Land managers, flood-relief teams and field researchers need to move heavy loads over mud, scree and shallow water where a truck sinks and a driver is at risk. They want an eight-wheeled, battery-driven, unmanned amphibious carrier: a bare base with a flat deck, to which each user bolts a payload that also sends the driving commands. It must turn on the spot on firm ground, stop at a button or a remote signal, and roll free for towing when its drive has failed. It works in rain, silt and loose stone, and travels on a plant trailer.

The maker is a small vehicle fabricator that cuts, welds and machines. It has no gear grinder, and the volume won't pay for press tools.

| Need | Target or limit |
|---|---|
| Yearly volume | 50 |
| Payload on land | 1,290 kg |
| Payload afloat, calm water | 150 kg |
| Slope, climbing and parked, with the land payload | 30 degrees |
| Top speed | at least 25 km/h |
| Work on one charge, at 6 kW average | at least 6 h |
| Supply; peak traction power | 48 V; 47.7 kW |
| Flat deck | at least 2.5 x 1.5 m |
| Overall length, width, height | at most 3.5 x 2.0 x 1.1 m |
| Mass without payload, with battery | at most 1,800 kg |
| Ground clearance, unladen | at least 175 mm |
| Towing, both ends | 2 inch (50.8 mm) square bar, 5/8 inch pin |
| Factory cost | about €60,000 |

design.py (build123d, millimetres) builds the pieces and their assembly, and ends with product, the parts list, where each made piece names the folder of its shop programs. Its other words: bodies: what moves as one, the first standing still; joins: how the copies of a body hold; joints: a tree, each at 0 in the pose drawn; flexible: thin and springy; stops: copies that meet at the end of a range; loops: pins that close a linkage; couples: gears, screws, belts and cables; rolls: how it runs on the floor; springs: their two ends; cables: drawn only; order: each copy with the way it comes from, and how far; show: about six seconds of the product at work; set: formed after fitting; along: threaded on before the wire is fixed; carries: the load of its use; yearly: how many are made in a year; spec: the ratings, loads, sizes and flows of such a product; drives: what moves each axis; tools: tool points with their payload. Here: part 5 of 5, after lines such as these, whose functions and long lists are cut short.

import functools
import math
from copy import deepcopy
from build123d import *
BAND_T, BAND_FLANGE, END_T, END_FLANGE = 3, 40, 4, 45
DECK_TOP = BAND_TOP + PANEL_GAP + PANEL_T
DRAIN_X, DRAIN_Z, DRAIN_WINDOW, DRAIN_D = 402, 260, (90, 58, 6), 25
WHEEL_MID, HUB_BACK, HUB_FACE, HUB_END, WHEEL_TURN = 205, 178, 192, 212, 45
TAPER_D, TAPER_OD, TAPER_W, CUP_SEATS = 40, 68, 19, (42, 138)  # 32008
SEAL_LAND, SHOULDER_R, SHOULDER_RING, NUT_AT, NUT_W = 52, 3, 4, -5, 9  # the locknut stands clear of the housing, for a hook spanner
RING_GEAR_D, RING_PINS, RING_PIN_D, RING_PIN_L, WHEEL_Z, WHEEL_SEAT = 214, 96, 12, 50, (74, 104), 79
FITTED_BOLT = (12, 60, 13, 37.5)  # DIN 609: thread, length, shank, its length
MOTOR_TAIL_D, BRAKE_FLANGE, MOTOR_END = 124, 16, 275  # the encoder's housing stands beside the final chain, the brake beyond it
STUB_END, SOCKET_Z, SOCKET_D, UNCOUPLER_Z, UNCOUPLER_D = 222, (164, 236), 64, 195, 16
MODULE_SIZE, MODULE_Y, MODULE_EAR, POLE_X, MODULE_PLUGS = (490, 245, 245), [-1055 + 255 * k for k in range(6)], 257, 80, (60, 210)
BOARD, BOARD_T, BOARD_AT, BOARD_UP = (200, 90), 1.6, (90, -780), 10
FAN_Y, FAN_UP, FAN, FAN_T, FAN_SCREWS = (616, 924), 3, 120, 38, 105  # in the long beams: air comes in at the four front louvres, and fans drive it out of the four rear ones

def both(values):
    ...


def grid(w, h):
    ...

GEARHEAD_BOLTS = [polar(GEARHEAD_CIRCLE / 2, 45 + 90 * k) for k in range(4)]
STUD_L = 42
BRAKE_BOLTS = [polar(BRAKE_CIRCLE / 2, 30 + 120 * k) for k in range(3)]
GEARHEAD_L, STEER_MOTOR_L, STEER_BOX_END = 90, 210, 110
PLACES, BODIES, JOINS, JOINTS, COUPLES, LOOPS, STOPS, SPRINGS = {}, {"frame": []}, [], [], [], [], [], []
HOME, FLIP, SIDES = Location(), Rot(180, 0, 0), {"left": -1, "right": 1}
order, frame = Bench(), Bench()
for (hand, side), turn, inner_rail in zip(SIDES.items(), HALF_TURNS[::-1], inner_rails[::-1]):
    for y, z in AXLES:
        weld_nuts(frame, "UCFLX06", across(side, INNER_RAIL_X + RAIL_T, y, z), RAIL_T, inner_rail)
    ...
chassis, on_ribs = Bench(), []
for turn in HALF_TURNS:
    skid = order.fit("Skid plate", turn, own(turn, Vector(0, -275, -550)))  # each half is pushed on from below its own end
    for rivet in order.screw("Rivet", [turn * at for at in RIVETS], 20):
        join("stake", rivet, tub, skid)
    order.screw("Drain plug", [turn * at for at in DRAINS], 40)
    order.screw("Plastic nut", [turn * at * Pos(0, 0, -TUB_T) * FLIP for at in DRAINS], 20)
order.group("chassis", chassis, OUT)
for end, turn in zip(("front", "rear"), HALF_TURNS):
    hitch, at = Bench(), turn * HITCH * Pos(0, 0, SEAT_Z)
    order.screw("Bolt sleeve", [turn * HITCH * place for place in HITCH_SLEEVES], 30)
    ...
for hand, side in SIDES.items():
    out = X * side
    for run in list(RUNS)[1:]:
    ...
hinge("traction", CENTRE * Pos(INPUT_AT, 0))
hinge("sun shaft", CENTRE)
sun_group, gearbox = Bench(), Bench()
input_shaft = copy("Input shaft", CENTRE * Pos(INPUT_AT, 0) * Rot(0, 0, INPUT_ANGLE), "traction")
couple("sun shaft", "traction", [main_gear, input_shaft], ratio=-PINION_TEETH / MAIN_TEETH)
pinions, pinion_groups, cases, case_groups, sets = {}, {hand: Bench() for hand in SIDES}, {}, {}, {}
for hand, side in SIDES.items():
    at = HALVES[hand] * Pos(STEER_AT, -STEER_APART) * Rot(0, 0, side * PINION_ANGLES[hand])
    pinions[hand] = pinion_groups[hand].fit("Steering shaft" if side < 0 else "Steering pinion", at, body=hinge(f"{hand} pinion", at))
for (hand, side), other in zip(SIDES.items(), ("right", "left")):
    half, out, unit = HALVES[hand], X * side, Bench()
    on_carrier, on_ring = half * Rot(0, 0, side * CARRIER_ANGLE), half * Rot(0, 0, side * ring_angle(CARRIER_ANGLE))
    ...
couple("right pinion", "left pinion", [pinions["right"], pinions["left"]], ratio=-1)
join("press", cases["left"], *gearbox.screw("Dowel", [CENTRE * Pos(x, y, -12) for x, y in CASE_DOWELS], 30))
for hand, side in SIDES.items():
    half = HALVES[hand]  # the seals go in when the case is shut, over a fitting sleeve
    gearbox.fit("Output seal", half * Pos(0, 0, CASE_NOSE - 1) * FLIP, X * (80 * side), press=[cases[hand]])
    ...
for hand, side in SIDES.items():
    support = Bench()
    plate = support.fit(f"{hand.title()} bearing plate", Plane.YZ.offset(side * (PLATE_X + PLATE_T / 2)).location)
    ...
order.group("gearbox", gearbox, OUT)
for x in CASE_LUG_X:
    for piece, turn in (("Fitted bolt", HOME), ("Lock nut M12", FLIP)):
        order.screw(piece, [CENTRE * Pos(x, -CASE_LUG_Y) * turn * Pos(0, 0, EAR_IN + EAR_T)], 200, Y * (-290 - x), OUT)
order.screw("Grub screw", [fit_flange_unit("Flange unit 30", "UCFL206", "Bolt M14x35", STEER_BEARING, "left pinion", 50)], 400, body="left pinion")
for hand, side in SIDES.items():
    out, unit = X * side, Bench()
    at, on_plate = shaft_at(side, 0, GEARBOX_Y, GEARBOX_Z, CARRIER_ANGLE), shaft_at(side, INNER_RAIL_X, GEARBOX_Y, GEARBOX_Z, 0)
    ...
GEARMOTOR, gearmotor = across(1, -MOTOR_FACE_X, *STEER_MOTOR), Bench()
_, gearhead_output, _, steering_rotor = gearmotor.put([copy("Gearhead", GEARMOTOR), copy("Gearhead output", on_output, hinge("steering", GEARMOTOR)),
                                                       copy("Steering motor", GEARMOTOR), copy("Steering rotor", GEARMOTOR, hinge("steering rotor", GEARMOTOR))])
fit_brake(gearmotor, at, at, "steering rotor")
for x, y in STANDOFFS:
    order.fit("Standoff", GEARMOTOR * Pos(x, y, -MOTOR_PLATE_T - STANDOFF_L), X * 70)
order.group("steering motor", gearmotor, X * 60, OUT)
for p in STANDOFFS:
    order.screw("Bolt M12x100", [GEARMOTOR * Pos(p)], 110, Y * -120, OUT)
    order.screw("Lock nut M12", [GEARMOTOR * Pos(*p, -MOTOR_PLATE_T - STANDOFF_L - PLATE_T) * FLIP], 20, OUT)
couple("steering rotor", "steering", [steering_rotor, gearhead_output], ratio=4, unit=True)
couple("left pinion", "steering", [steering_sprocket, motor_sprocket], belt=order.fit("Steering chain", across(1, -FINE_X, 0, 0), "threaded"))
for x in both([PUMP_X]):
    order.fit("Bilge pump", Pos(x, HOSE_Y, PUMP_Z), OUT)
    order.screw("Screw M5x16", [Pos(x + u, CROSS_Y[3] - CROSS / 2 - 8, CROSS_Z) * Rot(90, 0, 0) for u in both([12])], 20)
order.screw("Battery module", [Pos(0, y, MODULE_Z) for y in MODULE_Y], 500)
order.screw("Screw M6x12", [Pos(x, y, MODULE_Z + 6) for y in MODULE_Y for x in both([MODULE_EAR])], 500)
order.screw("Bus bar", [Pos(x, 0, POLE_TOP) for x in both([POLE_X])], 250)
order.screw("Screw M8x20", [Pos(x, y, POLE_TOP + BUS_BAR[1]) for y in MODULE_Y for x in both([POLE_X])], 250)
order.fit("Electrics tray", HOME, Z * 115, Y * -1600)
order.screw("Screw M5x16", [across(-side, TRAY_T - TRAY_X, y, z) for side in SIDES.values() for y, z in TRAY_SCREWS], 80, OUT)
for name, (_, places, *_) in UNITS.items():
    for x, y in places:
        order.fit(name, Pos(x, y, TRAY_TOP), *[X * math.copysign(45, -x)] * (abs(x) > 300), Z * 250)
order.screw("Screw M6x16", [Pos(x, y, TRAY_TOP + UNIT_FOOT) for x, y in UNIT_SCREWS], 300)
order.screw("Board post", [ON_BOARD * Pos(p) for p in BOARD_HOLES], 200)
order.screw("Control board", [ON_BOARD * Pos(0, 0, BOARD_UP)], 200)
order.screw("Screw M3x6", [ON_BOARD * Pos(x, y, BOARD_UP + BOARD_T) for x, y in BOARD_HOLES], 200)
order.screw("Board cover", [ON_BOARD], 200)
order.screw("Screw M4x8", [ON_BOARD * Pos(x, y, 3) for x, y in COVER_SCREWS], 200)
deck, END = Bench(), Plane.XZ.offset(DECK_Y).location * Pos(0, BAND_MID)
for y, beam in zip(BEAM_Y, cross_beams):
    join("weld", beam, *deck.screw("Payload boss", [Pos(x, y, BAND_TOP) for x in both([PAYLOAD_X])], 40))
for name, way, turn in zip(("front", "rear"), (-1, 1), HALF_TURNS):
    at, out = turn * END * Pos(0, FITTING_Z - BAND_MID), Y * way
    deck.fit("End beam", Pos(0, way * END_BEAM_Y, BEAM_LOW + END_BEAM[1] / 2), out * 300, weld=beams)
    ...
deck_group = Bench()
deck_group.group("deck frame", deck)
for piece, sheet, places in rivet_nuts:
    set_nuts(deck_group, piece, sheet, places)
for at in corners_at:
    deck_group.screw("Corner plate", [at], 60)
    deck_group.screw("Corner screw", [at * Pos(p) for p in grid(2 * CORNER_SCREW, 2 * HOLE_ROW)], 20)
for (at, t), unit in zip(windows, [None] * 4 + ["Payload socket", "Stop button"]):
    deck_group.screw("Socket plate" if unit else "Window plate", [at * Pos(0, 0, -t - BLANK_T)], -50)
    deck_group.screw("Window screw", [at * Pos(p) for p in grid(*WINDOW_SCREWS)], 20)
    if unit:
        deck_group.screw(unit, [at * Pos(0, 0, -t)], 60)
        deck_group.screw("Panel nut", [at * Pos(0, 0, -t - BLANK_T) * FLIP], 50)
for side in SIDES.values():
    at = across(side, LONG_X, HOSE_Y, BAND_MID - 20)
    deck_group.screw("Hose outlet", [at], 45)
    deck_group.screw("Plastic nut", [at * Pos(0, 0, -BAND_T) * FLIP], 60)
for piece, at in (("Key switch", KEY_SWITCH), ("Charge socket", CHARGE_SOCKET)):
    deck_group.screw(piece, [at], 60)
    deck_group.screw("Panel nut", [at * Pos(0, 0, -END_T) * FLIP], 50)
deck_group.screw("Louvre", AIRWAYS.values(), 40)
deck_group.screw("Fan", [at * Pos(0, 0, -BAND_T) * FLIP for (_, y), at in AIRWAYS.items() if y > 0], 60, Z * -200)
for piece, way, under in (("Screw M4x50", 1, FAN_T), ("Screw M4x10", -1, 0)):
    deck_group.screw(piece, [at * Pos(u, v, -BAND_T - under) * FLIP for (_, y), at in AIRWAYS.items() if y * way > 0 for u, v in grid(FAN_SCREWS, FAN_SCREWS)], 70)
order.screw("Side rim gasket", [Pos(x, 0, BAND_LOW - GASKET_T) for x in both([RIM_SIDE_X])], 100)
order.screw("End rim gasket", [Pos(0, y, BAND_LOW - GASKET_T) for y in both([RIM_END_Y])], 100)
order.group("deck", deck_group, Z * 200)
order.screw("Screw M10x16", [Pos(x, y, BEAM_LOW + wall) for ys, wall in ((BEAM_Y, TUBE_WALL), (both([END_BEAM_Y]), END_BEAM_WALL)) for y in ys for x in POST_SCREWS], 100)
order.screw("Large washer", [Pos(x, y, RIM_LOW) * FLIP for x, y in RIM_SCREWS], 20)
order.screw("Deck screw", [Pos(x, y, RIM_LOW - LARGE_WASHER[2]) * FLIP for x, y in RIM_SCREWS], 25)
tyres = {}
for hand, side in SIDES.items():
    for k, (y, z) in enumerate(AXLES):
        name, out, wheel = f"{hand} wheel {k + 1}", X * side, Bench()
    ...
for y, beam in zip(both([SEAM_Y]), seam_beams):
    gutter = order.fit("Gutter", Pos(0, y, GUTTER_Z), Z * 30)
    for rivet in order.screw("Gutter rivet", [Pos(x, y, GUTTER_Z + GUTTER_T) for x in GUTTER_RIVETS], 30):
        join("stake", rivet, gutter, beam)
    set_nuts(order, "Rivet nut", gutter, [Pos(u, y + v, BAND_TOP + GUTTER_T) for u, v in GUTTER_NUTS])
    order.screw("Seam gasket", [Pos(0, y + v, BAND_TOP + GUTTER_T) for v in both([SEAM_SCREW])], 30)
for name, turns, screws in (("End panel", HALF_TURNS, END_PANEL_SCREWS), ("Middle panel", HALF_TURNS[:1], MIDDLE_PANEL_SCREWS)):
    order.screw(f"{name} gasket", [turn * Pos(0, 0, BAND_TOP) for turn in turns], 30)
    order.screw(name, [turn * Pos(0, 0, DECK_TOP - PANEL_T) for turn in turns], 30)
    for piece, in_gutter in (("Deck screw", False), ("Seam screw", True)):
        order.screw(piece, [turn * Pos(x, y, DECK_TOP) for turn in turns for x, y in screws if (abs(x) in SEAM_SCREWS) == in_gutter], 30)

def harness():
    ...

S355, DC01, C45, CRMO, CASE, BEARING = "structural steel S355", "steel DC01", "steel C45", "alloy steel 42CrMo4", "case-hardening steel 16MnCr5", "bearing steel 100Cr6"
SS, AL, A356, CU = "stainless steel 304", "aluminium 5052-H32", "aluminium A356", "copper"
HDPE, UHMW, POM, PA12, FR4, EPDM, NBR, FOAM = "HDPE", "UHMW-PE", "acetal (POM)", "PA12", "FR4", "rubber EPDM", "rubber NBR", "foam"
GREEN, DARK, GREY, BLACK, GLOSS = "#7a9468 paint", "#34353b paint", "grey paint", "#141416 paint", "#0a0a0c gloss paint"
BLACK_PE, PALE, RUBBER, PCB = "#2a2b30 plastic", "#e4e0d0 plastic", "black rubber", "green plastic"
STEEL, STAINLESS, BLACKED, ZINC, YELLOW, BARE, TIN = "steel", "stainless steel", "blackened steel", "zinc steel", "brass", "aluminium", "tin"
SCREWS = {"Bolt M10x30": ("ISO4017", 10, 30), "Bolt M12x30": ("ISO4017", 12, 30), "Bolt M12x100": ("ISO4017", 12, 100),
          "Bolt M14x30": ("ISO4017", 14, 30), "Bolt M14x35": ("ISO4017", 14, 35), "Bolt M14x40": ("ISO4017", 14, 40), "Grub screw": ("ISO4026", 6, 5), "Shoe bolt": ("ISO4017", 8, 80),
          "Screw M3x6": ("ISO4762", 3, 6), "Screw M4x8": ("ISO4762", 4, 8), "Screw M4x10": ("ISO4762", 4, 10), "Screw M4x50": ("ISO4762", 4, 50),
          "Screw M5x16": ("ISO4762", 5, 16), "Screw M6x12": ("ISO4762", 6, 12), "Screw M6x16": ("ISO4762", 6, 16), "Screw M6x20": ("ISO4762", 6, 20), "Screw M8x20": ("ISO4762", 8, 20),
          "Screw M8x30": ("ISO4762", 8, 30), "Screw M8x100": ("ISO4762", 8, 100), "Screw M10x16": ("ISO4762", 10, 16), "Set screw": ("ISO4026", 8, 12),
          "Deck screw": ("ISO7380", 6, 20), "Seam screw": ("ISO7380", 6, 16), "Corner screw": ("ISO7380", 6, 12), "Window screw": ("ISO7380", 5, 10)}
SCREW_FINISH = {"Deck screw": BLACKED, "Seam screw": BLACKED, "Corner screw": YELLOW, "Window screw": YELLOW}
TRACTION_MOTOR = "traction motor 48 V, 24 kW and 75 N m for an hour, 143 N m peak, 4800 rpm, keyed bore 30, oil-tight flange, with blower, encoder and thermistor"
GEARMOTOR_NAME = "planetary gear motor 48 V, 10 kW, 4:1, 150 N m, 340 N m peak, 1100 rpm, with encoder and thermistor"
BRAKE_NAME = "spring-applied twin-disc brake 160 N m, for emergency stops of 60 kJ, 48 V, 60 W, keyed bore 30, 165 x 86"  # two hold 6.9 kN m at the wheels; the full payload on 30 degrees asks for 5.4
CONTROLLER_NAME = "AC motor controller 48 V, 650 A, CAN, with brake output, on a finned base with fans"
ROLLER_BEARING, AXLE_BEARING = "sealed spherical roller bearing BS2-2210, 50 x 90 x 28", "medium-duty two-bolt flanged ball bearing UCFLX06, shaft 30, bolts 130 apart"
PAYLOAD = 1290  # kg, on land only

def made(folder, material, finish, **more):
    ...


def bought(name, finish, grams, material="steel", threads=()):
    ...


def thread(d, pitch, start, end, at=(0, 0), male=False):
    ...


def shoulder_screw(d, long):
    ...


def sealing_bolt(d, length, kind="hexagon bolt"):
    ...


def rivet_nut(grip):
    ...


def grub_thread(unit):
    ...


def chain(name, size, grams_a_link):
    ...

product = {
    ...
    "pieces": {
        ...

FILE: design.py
        "Sun shaft": made("sun_shaft", CASE, STEEL),
        "Main gear": made("main_gear", CASE, STEEL),
        "Planet": made("planet", CASE, STEEL),
        "Ring gear": made("ring_gear", CRMO, STEEL),
        "Steering gear": made("steering_gear", CRMO, STEEL),
        "Steering pinion": made("steering_pinion", CASE, STEEL),
        "Steering shaft": made("steering_shaft", CASE, STEEL),
        "Carrier": made("carrier", CRMO, STEEL),
        "Carrier plate": made("carrier_plate", S355, STEEL),
        "Bearing spacer": made("bearing_spacer", C45, STEEL),
        "Half shaft": made("half_shaft", CRMO, BLACKED),
        "Bearing block": made("bearing_block", S355, BLACKED),
        "Output spacer": made("output_spacer", C45, BLACKED),
        "End washer": made("end_washer", C45, BLACKED),
        "Left bearing plate": made("left_bearing_plate", S355, GREY),
        "Right bearing plate": made("right_bearing_plate", S355, GREY),
        "Motor plate": made("motor_plate", S355, BLACK),
        "Standoff": made("standoff", C45, ZINC),
        "Electrics tray": made("electrics_tray", AL, BARE),
        "Bus bar": made("bus_bar", CU, TIN),
        "Control board": made("control_board", FR4, PCB),
        "Board cover": made("board_cover", PA12, BLACK_PE),
        "End beam": made("end_beam", S355, DARK),
        "Tyre": bought("tubeless all-terrain tyre 30 x 10 R14, 10 ply, 710 kg", "#2b2b2d rubber", 18500, "rubber"),  # on a hard floor the four middle ones carry nearly all
        "Valve": bought("snap-in tyre valve TR413", RUBBER, 10, "rubber"),
        "Hub cap": bought("snap-on hub cap 60", BLACK_PE, 45, "PP"),
        "Wheel stud": bought("knurled wheel stud M12x1.5 x 42, 10.9", BLACKED, 46, threads=[thread(12, 1.5, STUD_L, HUB_FACE - HUB_BACK, male=True)]),
        "Wheel nut": bought("closed flange wheel nut M12x1.5, zinc plated", ZINC, 50, threads=[thread(12, 1.5, 0, 25)]),
        "Axle nut": bought("self-locking bearing nut KMK8, M40x1.5", STEEL, 85, threads=[thread(TAPER_D, 1.5, 0, NUT_W)]),
        "Taper bearing outer": bought("taper roller bearing 32008, 40 x 68 x 19", STEEL, 89, BEARING),
        "Taper bearing inner": bought("taper roller bearing 32008, 40 x 68 x 19", STEEL, 181, BEARING),
        "Bearing 6209 outer": bought("ball bearing 6209 C4, 45 x 85 x 19", STEEL, 290, BEARING),
        "Bearing 6209 inner": bought("ball bearing 6209 C4, 45 x 85 x 19", STEEL, 120, BEARING),
        "Bearing NJ206 outer": bought("cylindrical roller bearing NJ206 C3, 30 x 62 x 16", STEEL, 145, BEARING),
        "Bearing NJ206 inner": bought("cylindrical roller bearing NJ206 C3, 30 x 62 x 16", STEEL, 55, BEARING),
        "Flange unit 30 outer": bought("two-bolt flanged ball bearing, size 206, shaft 30, bolts 117 apart", BLACK, 790, "cast iron"),
        "Flange unit 30 inner": bought("two-bolt flanged ball bearing, size 206, shaft 30, bolts 117 apart", STEEL, 140, BEARING, [grub_thread("UCFL206")]),
        "Axle bearing outer": bought(AXLE_BEARING, BLACK, 1250, "cast iron"),
        "Axle bearing inner": bought(AXLE_BEARING, STEEL, 250, BEARING, [grub_thread("UCFLX06")]),
        "Roller bearing outer": bought(ROLLER_BEARING, STEEL, 520, BEARING),
        "Roller bearing inner": bought(ROLLER_BEARING, STEEL, 180, BEARING),
        "Planet bearing": bought("drawn cup needle bearing HK2030, 20 x 26 x 30", STEEL, 35, BEARING),
        "Pilot bearing": bought("drawn cup needle bearing HK2520, 25 x 32 x 20", STEEL, 33, BEARING),
        "Planet washer": bought("hardened thrust washer AS2035, 20 x 35 x 1", STEEL, 5, BEARING),
        "Sun washer": bought("hardened thrust washer AS2542, 25 x 42 x 1", STEEL, 7, BEARING),
        "Circlip": {**bought("shaft circlip DIN 471 60 x 2, groove 57 x 2.15", BLACKED, 13, "spring steel"), "flexible": True},
        "Bore circlip": {**bought("bore circlip DIN 472 85 x 3, groove 88.5 x 3.15", BLACKED, 25, "spring steel"), "flexible": True},
        "Axle seal": bought("rotary shaft seal 52 x 68 x 8, type AS, nbr", RUBBER, 30, NBR),
        "Output seal": bought("rotary shaft seal 45 x 62 x 8, type A, nbr", RUBBER, 25, NBR),
        "Steering seal": bought("rotary shaft seal 30 x 47 x 7, type A, nbr", RUBBER, 15, NBR),
        "Sealing cap": bought("sealing cap 47 x 7, nbr", RUBBER, 15, NBR),
        "Planet pin": bought("hardened dowel pin ISO8734 20 x 55, m6", STEEL, 135, BEARING),
        "Dowel": {"bought": "ISO2338 8x24"},
        "Key": bought("round-ended key 8 x 7 x 40 to DIN 6885", STEEL, 17, C45),
        "Long key": bought("round-ended key 8 x 7 x 63 to DIN 6885", STEEL, 27, C45),
        "Housing bolt": sealing_bolt(12, 50, "hexagon flange bolt ISO 4162"),  # the flange spreads its load on the aluminium
        "Hitch bolt": sealing_bolt(10, 25),
        "Fitted bolt": bought("hexagon fitted bolt DIN 609 M12x60, shank 13, class 8.8", ZINC, 76, threads=[thread(FITTED_BOLT[0], 1.75, -FITTED_BOLT[3], -FITTED_BOLT[1], male=True)]),
        "Shoulder screw": shoulder_screw(RING_PIN_D, RING_PIN_L),
        "Pivot pin": bought("clevis pin ISO2341 B 12 x 75, 3.2 mm cross hole, zinc-plated", ZINC, 75),
        "Pivot washer": bought("small washer ISO7092 12, 13 x 20 x 2, zinc steel", ZINC, 3),
        "Split pin": {**bought("split pin ISO1234 3.2 x 20, zinc-plated steel", ZINC, 1.4), "set": True},
        "Uncoupler bolt": shoulder_screw(UNCOUPLER_D, 60),
        "Tensioner spring": bought("torsion spring, wire 3, 24 outside, 8 coils, 2.4 N m at its fitted 90 degrees", ZINC, 35, "spring steel"),
        "Final chain": chain("Final chain", "100H, through-hardened pins, 140 kN", 137),
        "Middle chain": chain("Middle chain", "80H, through-hardened pins, 90 kN", 79),
        "Front chain": chain("Front chain", "80H, through-hardened pins, 90 kN", 79),
        "Rear chain": chain("Rear chain", "80H, through-hardened pins, 90 kN", 79),
        "Steering chain": chain("Steering chain", "12B-1", 22),
        "Traction motor": bought(TRACTION_MOTOR, BARE, 22000, threads=[thread(8, 1.25, MOTOR_END, MOTOR_END - BRAKE_FLANGE, p) for p in BRAKE_BOLTS]),
        "Traction rotor": bought(TRACTION_MOTOR, STEEL, 10000),
        "Gearhead": bought(GEARMOTOR_NAME, BARE, 4500, threads=[thread(8, 1.25, 0, 18, p) for p in GEARHEAD_BOLTS]),
        "Gearhead output": bought(GEARMOTOR_NAME, STEEL, 2500),
        "Steering motor": bought(GEARMOTOR_NAME, "#2456a8 paint", 12000, threads=[thread(8, 1.25, GEARHEAD_L + STEER_MOTOR_L, GEARHEAD_L + STEER_MOTOR_L - 18, p) for p in BRAKE_BOLTS]),
        "Steering rotor": bought(GEARMOTOR_NAME, STEEL, 6000),
        "Brake": bought(BRAKE_NAME, ZINC, 8000),
        "Brake disc": bought(BRAKE_NAME, BLACKED, 1000),
        "Battery module": bought("lithium-ion battery module 48 V, 7 kWh, 250 A, in a steel case, with its own contactor and fuse, wake loop, protection, thermistors and CAN", DARK, 47700, threads=[thread(8, 1.25, MODULE_SIZE[2] + 10, MODULE_SIZE[2] - 6, (x, 0)) for x in both([POLE_X])]),
        "Key switch": bought("sealed key switch 22 mm, 2 NO, 10 A", BLACKED, 70, "PA6", [thread(22, 1, 0, -14, male=True)]),
        "Charge socket": bought("sealed battery charging socket 22 mm, 2 poles of 50 A and 4 pilot pins, with cap", BLACKED, 60, AL, [thread(22, 1, 0, -14, male=True)]),
        "Louvre": bought("rainproof louvre with filter mat and gasket, for a 120 fan", BLACK_PE, 120, "ABS", [thread(4, 0.7, 0, 12, p) for p in grid(FAN_SCREWS, FAN_SCREWS)]),
        "Main fuse": bought("covered two-pole battery fuse box 80 V: main fuse 1250 A, taps of 10 A and 63 A", BLACK_PE, 4500, "PA6"),
        "Main contactor": bought("sealed contactor 1500 A with precharge, coil 12 V 8 W", BLACK_PE, 2200, "PA6"),
        "Distribution block": bought("covered two-pole bus bar block 1500 A with branch fuses of 630 A and 5 A", BLACK_PE, 6500, "PA6"),
        "Traction controller": bought(CONTROLLER_NAME, BARE, 9000, AL),
        "Steering controller": bought(CONTROLLER_NAME, BARE, 9000, AL),
        "DC converter": bought("DC converter 48 V to 13.8 V, 300 W, common negative", BARE, 1300, AL),
        "Auxiliary battery": bought("sealed lead battery 12 V, 18 Ah, in a case with a 15 A fuse", BLACK_PE, 5500, "ABS"),
        "Safety relay": bought("emergency stop relay 12 V, one instant contact and one that opens 4 s later, 6 A", "yellow plastic", 350, "PA6"),
        "Fan": bought("axial fan 120 x 120 x 38, 48 V, 25 W, 320 m3/h, IP68", BLACK_PE, 380, "PBT-GF30"),
        "Bilge pump": bought("automatic bilge pump 12 V, 30 W, 1900 l/h, with float switch, check valve and bracket", "white plastic", 400, "ABS"),
        "Stop button": bought("emergency stop button 22 mm, 40 mm head, twist release, 2 NC, 10 A", "red plastic", 60, "PA6", [thread(22, 1, 0, -14, male=True)]),
        "Payload socket": bought("sealed circular socket 22 mm, 6 poles, 5 A, with a cap that bridges the stop loop", BLACKED, 40, AL, [thread(22, 1, 0, -14, male=True)]),
        "Panel nut": bought("panel nut M22x1", ZINC, 9, threads=[thread(22, 1, 0, 5)]),
        "Board post": bought("brass board spacer M3, 10 high, with a 6 long stud", "brass", 2, "brass C360", [thread(3, 0.5, 0, -6, male=True), thread(3, 0.5, BOARD_UP, 3)]),
        "Drain plug": bought("transom drain M25x1.5 with sealing washer and its own screw plug", BLACK_PE, 14, "PA6", [thread(DRAIN_D, 1.5, 0, -16, male=True)]),
        "Hose outlet": bought("through-hull fitting M25x1.5 for 19 mm hose", BLACK_PE, 14, "PA6", [thread(DRAIN_D, 1.5, 0, -12, male=True)]),
        "Plastic nut": bought("lock nut M25x1.5, polyamide", BLACK_PE, 3, "PA6", [thread(DRAIN_D, 1.5, 0, 6)]),
        "Oil plug": bought("screw plug DIN910 M16x1.5, steel, hexagon head 17, with sealing ring", ZINC, 35, threads=[thread(16, 1.5, 0, -12, male=True)]),
        "Breather plug": bought("filler and breather plug M16x1.5, hexagon head 17, with sealing ring", ZINC, 30, threads=[thread(16, 1.5, 0, -12, male=True)]),
        "Gutter rivet": {**bought("closed-end blind rivet 4.8 x 11, aluminium, black", BLACK, 2, AL), "set": True},
        "Rivet nut": rivet_nut(BAND_T),
        "End rivet nut": rivet_nut(END_T),
        "Cap nut": bought("closed weld nut M10", DARK, 16, threads=[thread(10, 1.5, 0, 13)]),
        "Weld nut M6": bought("hexagon weld nut DIN929 M6", DARK, 3, threads=[thread(6, 1, 0, 5)]),
        "Rivet": {**bought("closed-end blind rivet 4.8 x 16, aluminium", BARE, 2, AL), "set": True},
        "Weld nut M14": bought("hexagon weld nut DIN929 M14", GREY, 22, threads=[thread(14, 2, 0, 11)]),
        "Lock nut M8": {"bought": "ISO7040 M8"},
        "Lock nut M12": {"bought": "ISO7040 M12"},
        "Large washer": bought("large washer ISO7093 M6, 18 x 1.6, zinc steel", BLACKED, 3),
        **{name: {"bought": f"{standard} M{d}x{length}", "finish": SCREW_FINISH.get(name, ZINC)} for name, (standard, d, length) in SCREWS.items()},
    },

    "bodies": BODIES,
    "joins": JOINS,
    "joints": JOINTS,
    "stops": STOPS,
    "loops": LOOPS,
    "couples": COUPLES,
    "springs": SPRINGS,
    "drives": [
        {"joint": "traction", "by": ["Traction motor-1", "Traction rotor-1"], "rated": 150, "peak": 286, "speed": 28800, "brake": True},
        {"joint": "steering", "by": ["Gearhead-1", "Gearhead output-1"], "rated": 150, "peak": 340, "speed": 6600, "brake": True},
    ],
    "rolls": {"along": [0, -1, 0], "wheels": [[name, tyre] for name, tyre in tyres.items() if name in ("left wheel 2", "left wheel 3")], "driven_by": "left wheel 3"},
    "tools": [{"on": "Middle panel-1", "at": [0, 0, DECK_TOP], "payload_kg": PAYLOAD}],
    "carries": [{"on": ["End panel-1", "Middle panel-1", "End panel-2"], "newtons": round(9.81 * PAYLOAD)}],
    # 48 V, 125 A on average, 1,100 A at full power and 1,350 A for the seconds of a turn under it: six modules of 250 A, bus bars of 600 mm2, 1250 A fuse, 1500 A contactor,
    #   distribution block; two 26 mm cables of 240 mm2 on each pole. Each module shuts its own contactor only while the key or a charger's plug closes the wake loop, so the bars are dead otherwise.
    #   Ahead of the main contactor, fused: the DC converter, and the charge socket (50 A, a 14 mm twin cable; its pilot pins, on a black cable, wake the modules and bar driving).
    #   Each motor: its 650 A controller on a 630 A fuse and 20 mm cables of 150 mm2. Traction (550 A) has three 20 mm phases, steering (250 A, 570 A peak) three of 16 mm and 95 mm2.
    #   Each motor's encoder, thermistor and blower: its controller, a grey 10 mm cable. Each brake (1.3 A): its controller's brake output, a grey 8 mm cable.
    #   Four fans (0.5 A each): fused branches of the distribution block, black twin cables. They move about 600 m3/h, which takes 4 kW away at a rise of 20 K.
    # 12 V, 22 A: the DC converter, buffered by the auxiliary battery; 4 mm pair to the control board, fused at 15 A. Its negative is the 48 V negative.
    #   Always live: two automatic bilge pumps (2.5 A each). Through the key switch: the board's logic, safety relay, contactor coil (0.7 A) and payload socket (2 A).
    #   The stop button (yellow cable) and the payload's remote stop lie in the safety relay's loop. Its instant contact has the motors brake;
    #   the delayed one, in series with the contactor coil, then cuts the 48 V, and all three brakes close.
    # 3.3 V, 0.2 A: the board's own regulator, for microcontroller and CAN transceivers.
    #   CAN, purple, each with its ground: one line from the last module through the board to the last controller, terminated in those two; a second one to the payload socket.
    # The two grey 24 mm runs are the bilge hoses.
    "cables": harness(),
    "order": order,
    "show": [
        {"move": {"traction": -3600, "steering": 0}, "seconds": 2},
        {"move": {"traction": -7200, "steering": 1800}, "seconds": 2},
        {"move": {"traction": 0, "steering": 0}, "seconds": 2.5},
    ],
    "spec": {
        "size": [3175, 1803, 965], "volts": 48, "watts": 47700,
        "grams": 1145000 + 286000,
        "loads": [{"joint": f"{hand} half shaft", "newton_metres": 1800} for hand in SIDES],  # where the tyres slip at the gross mass, with traction and steering together
    },
}
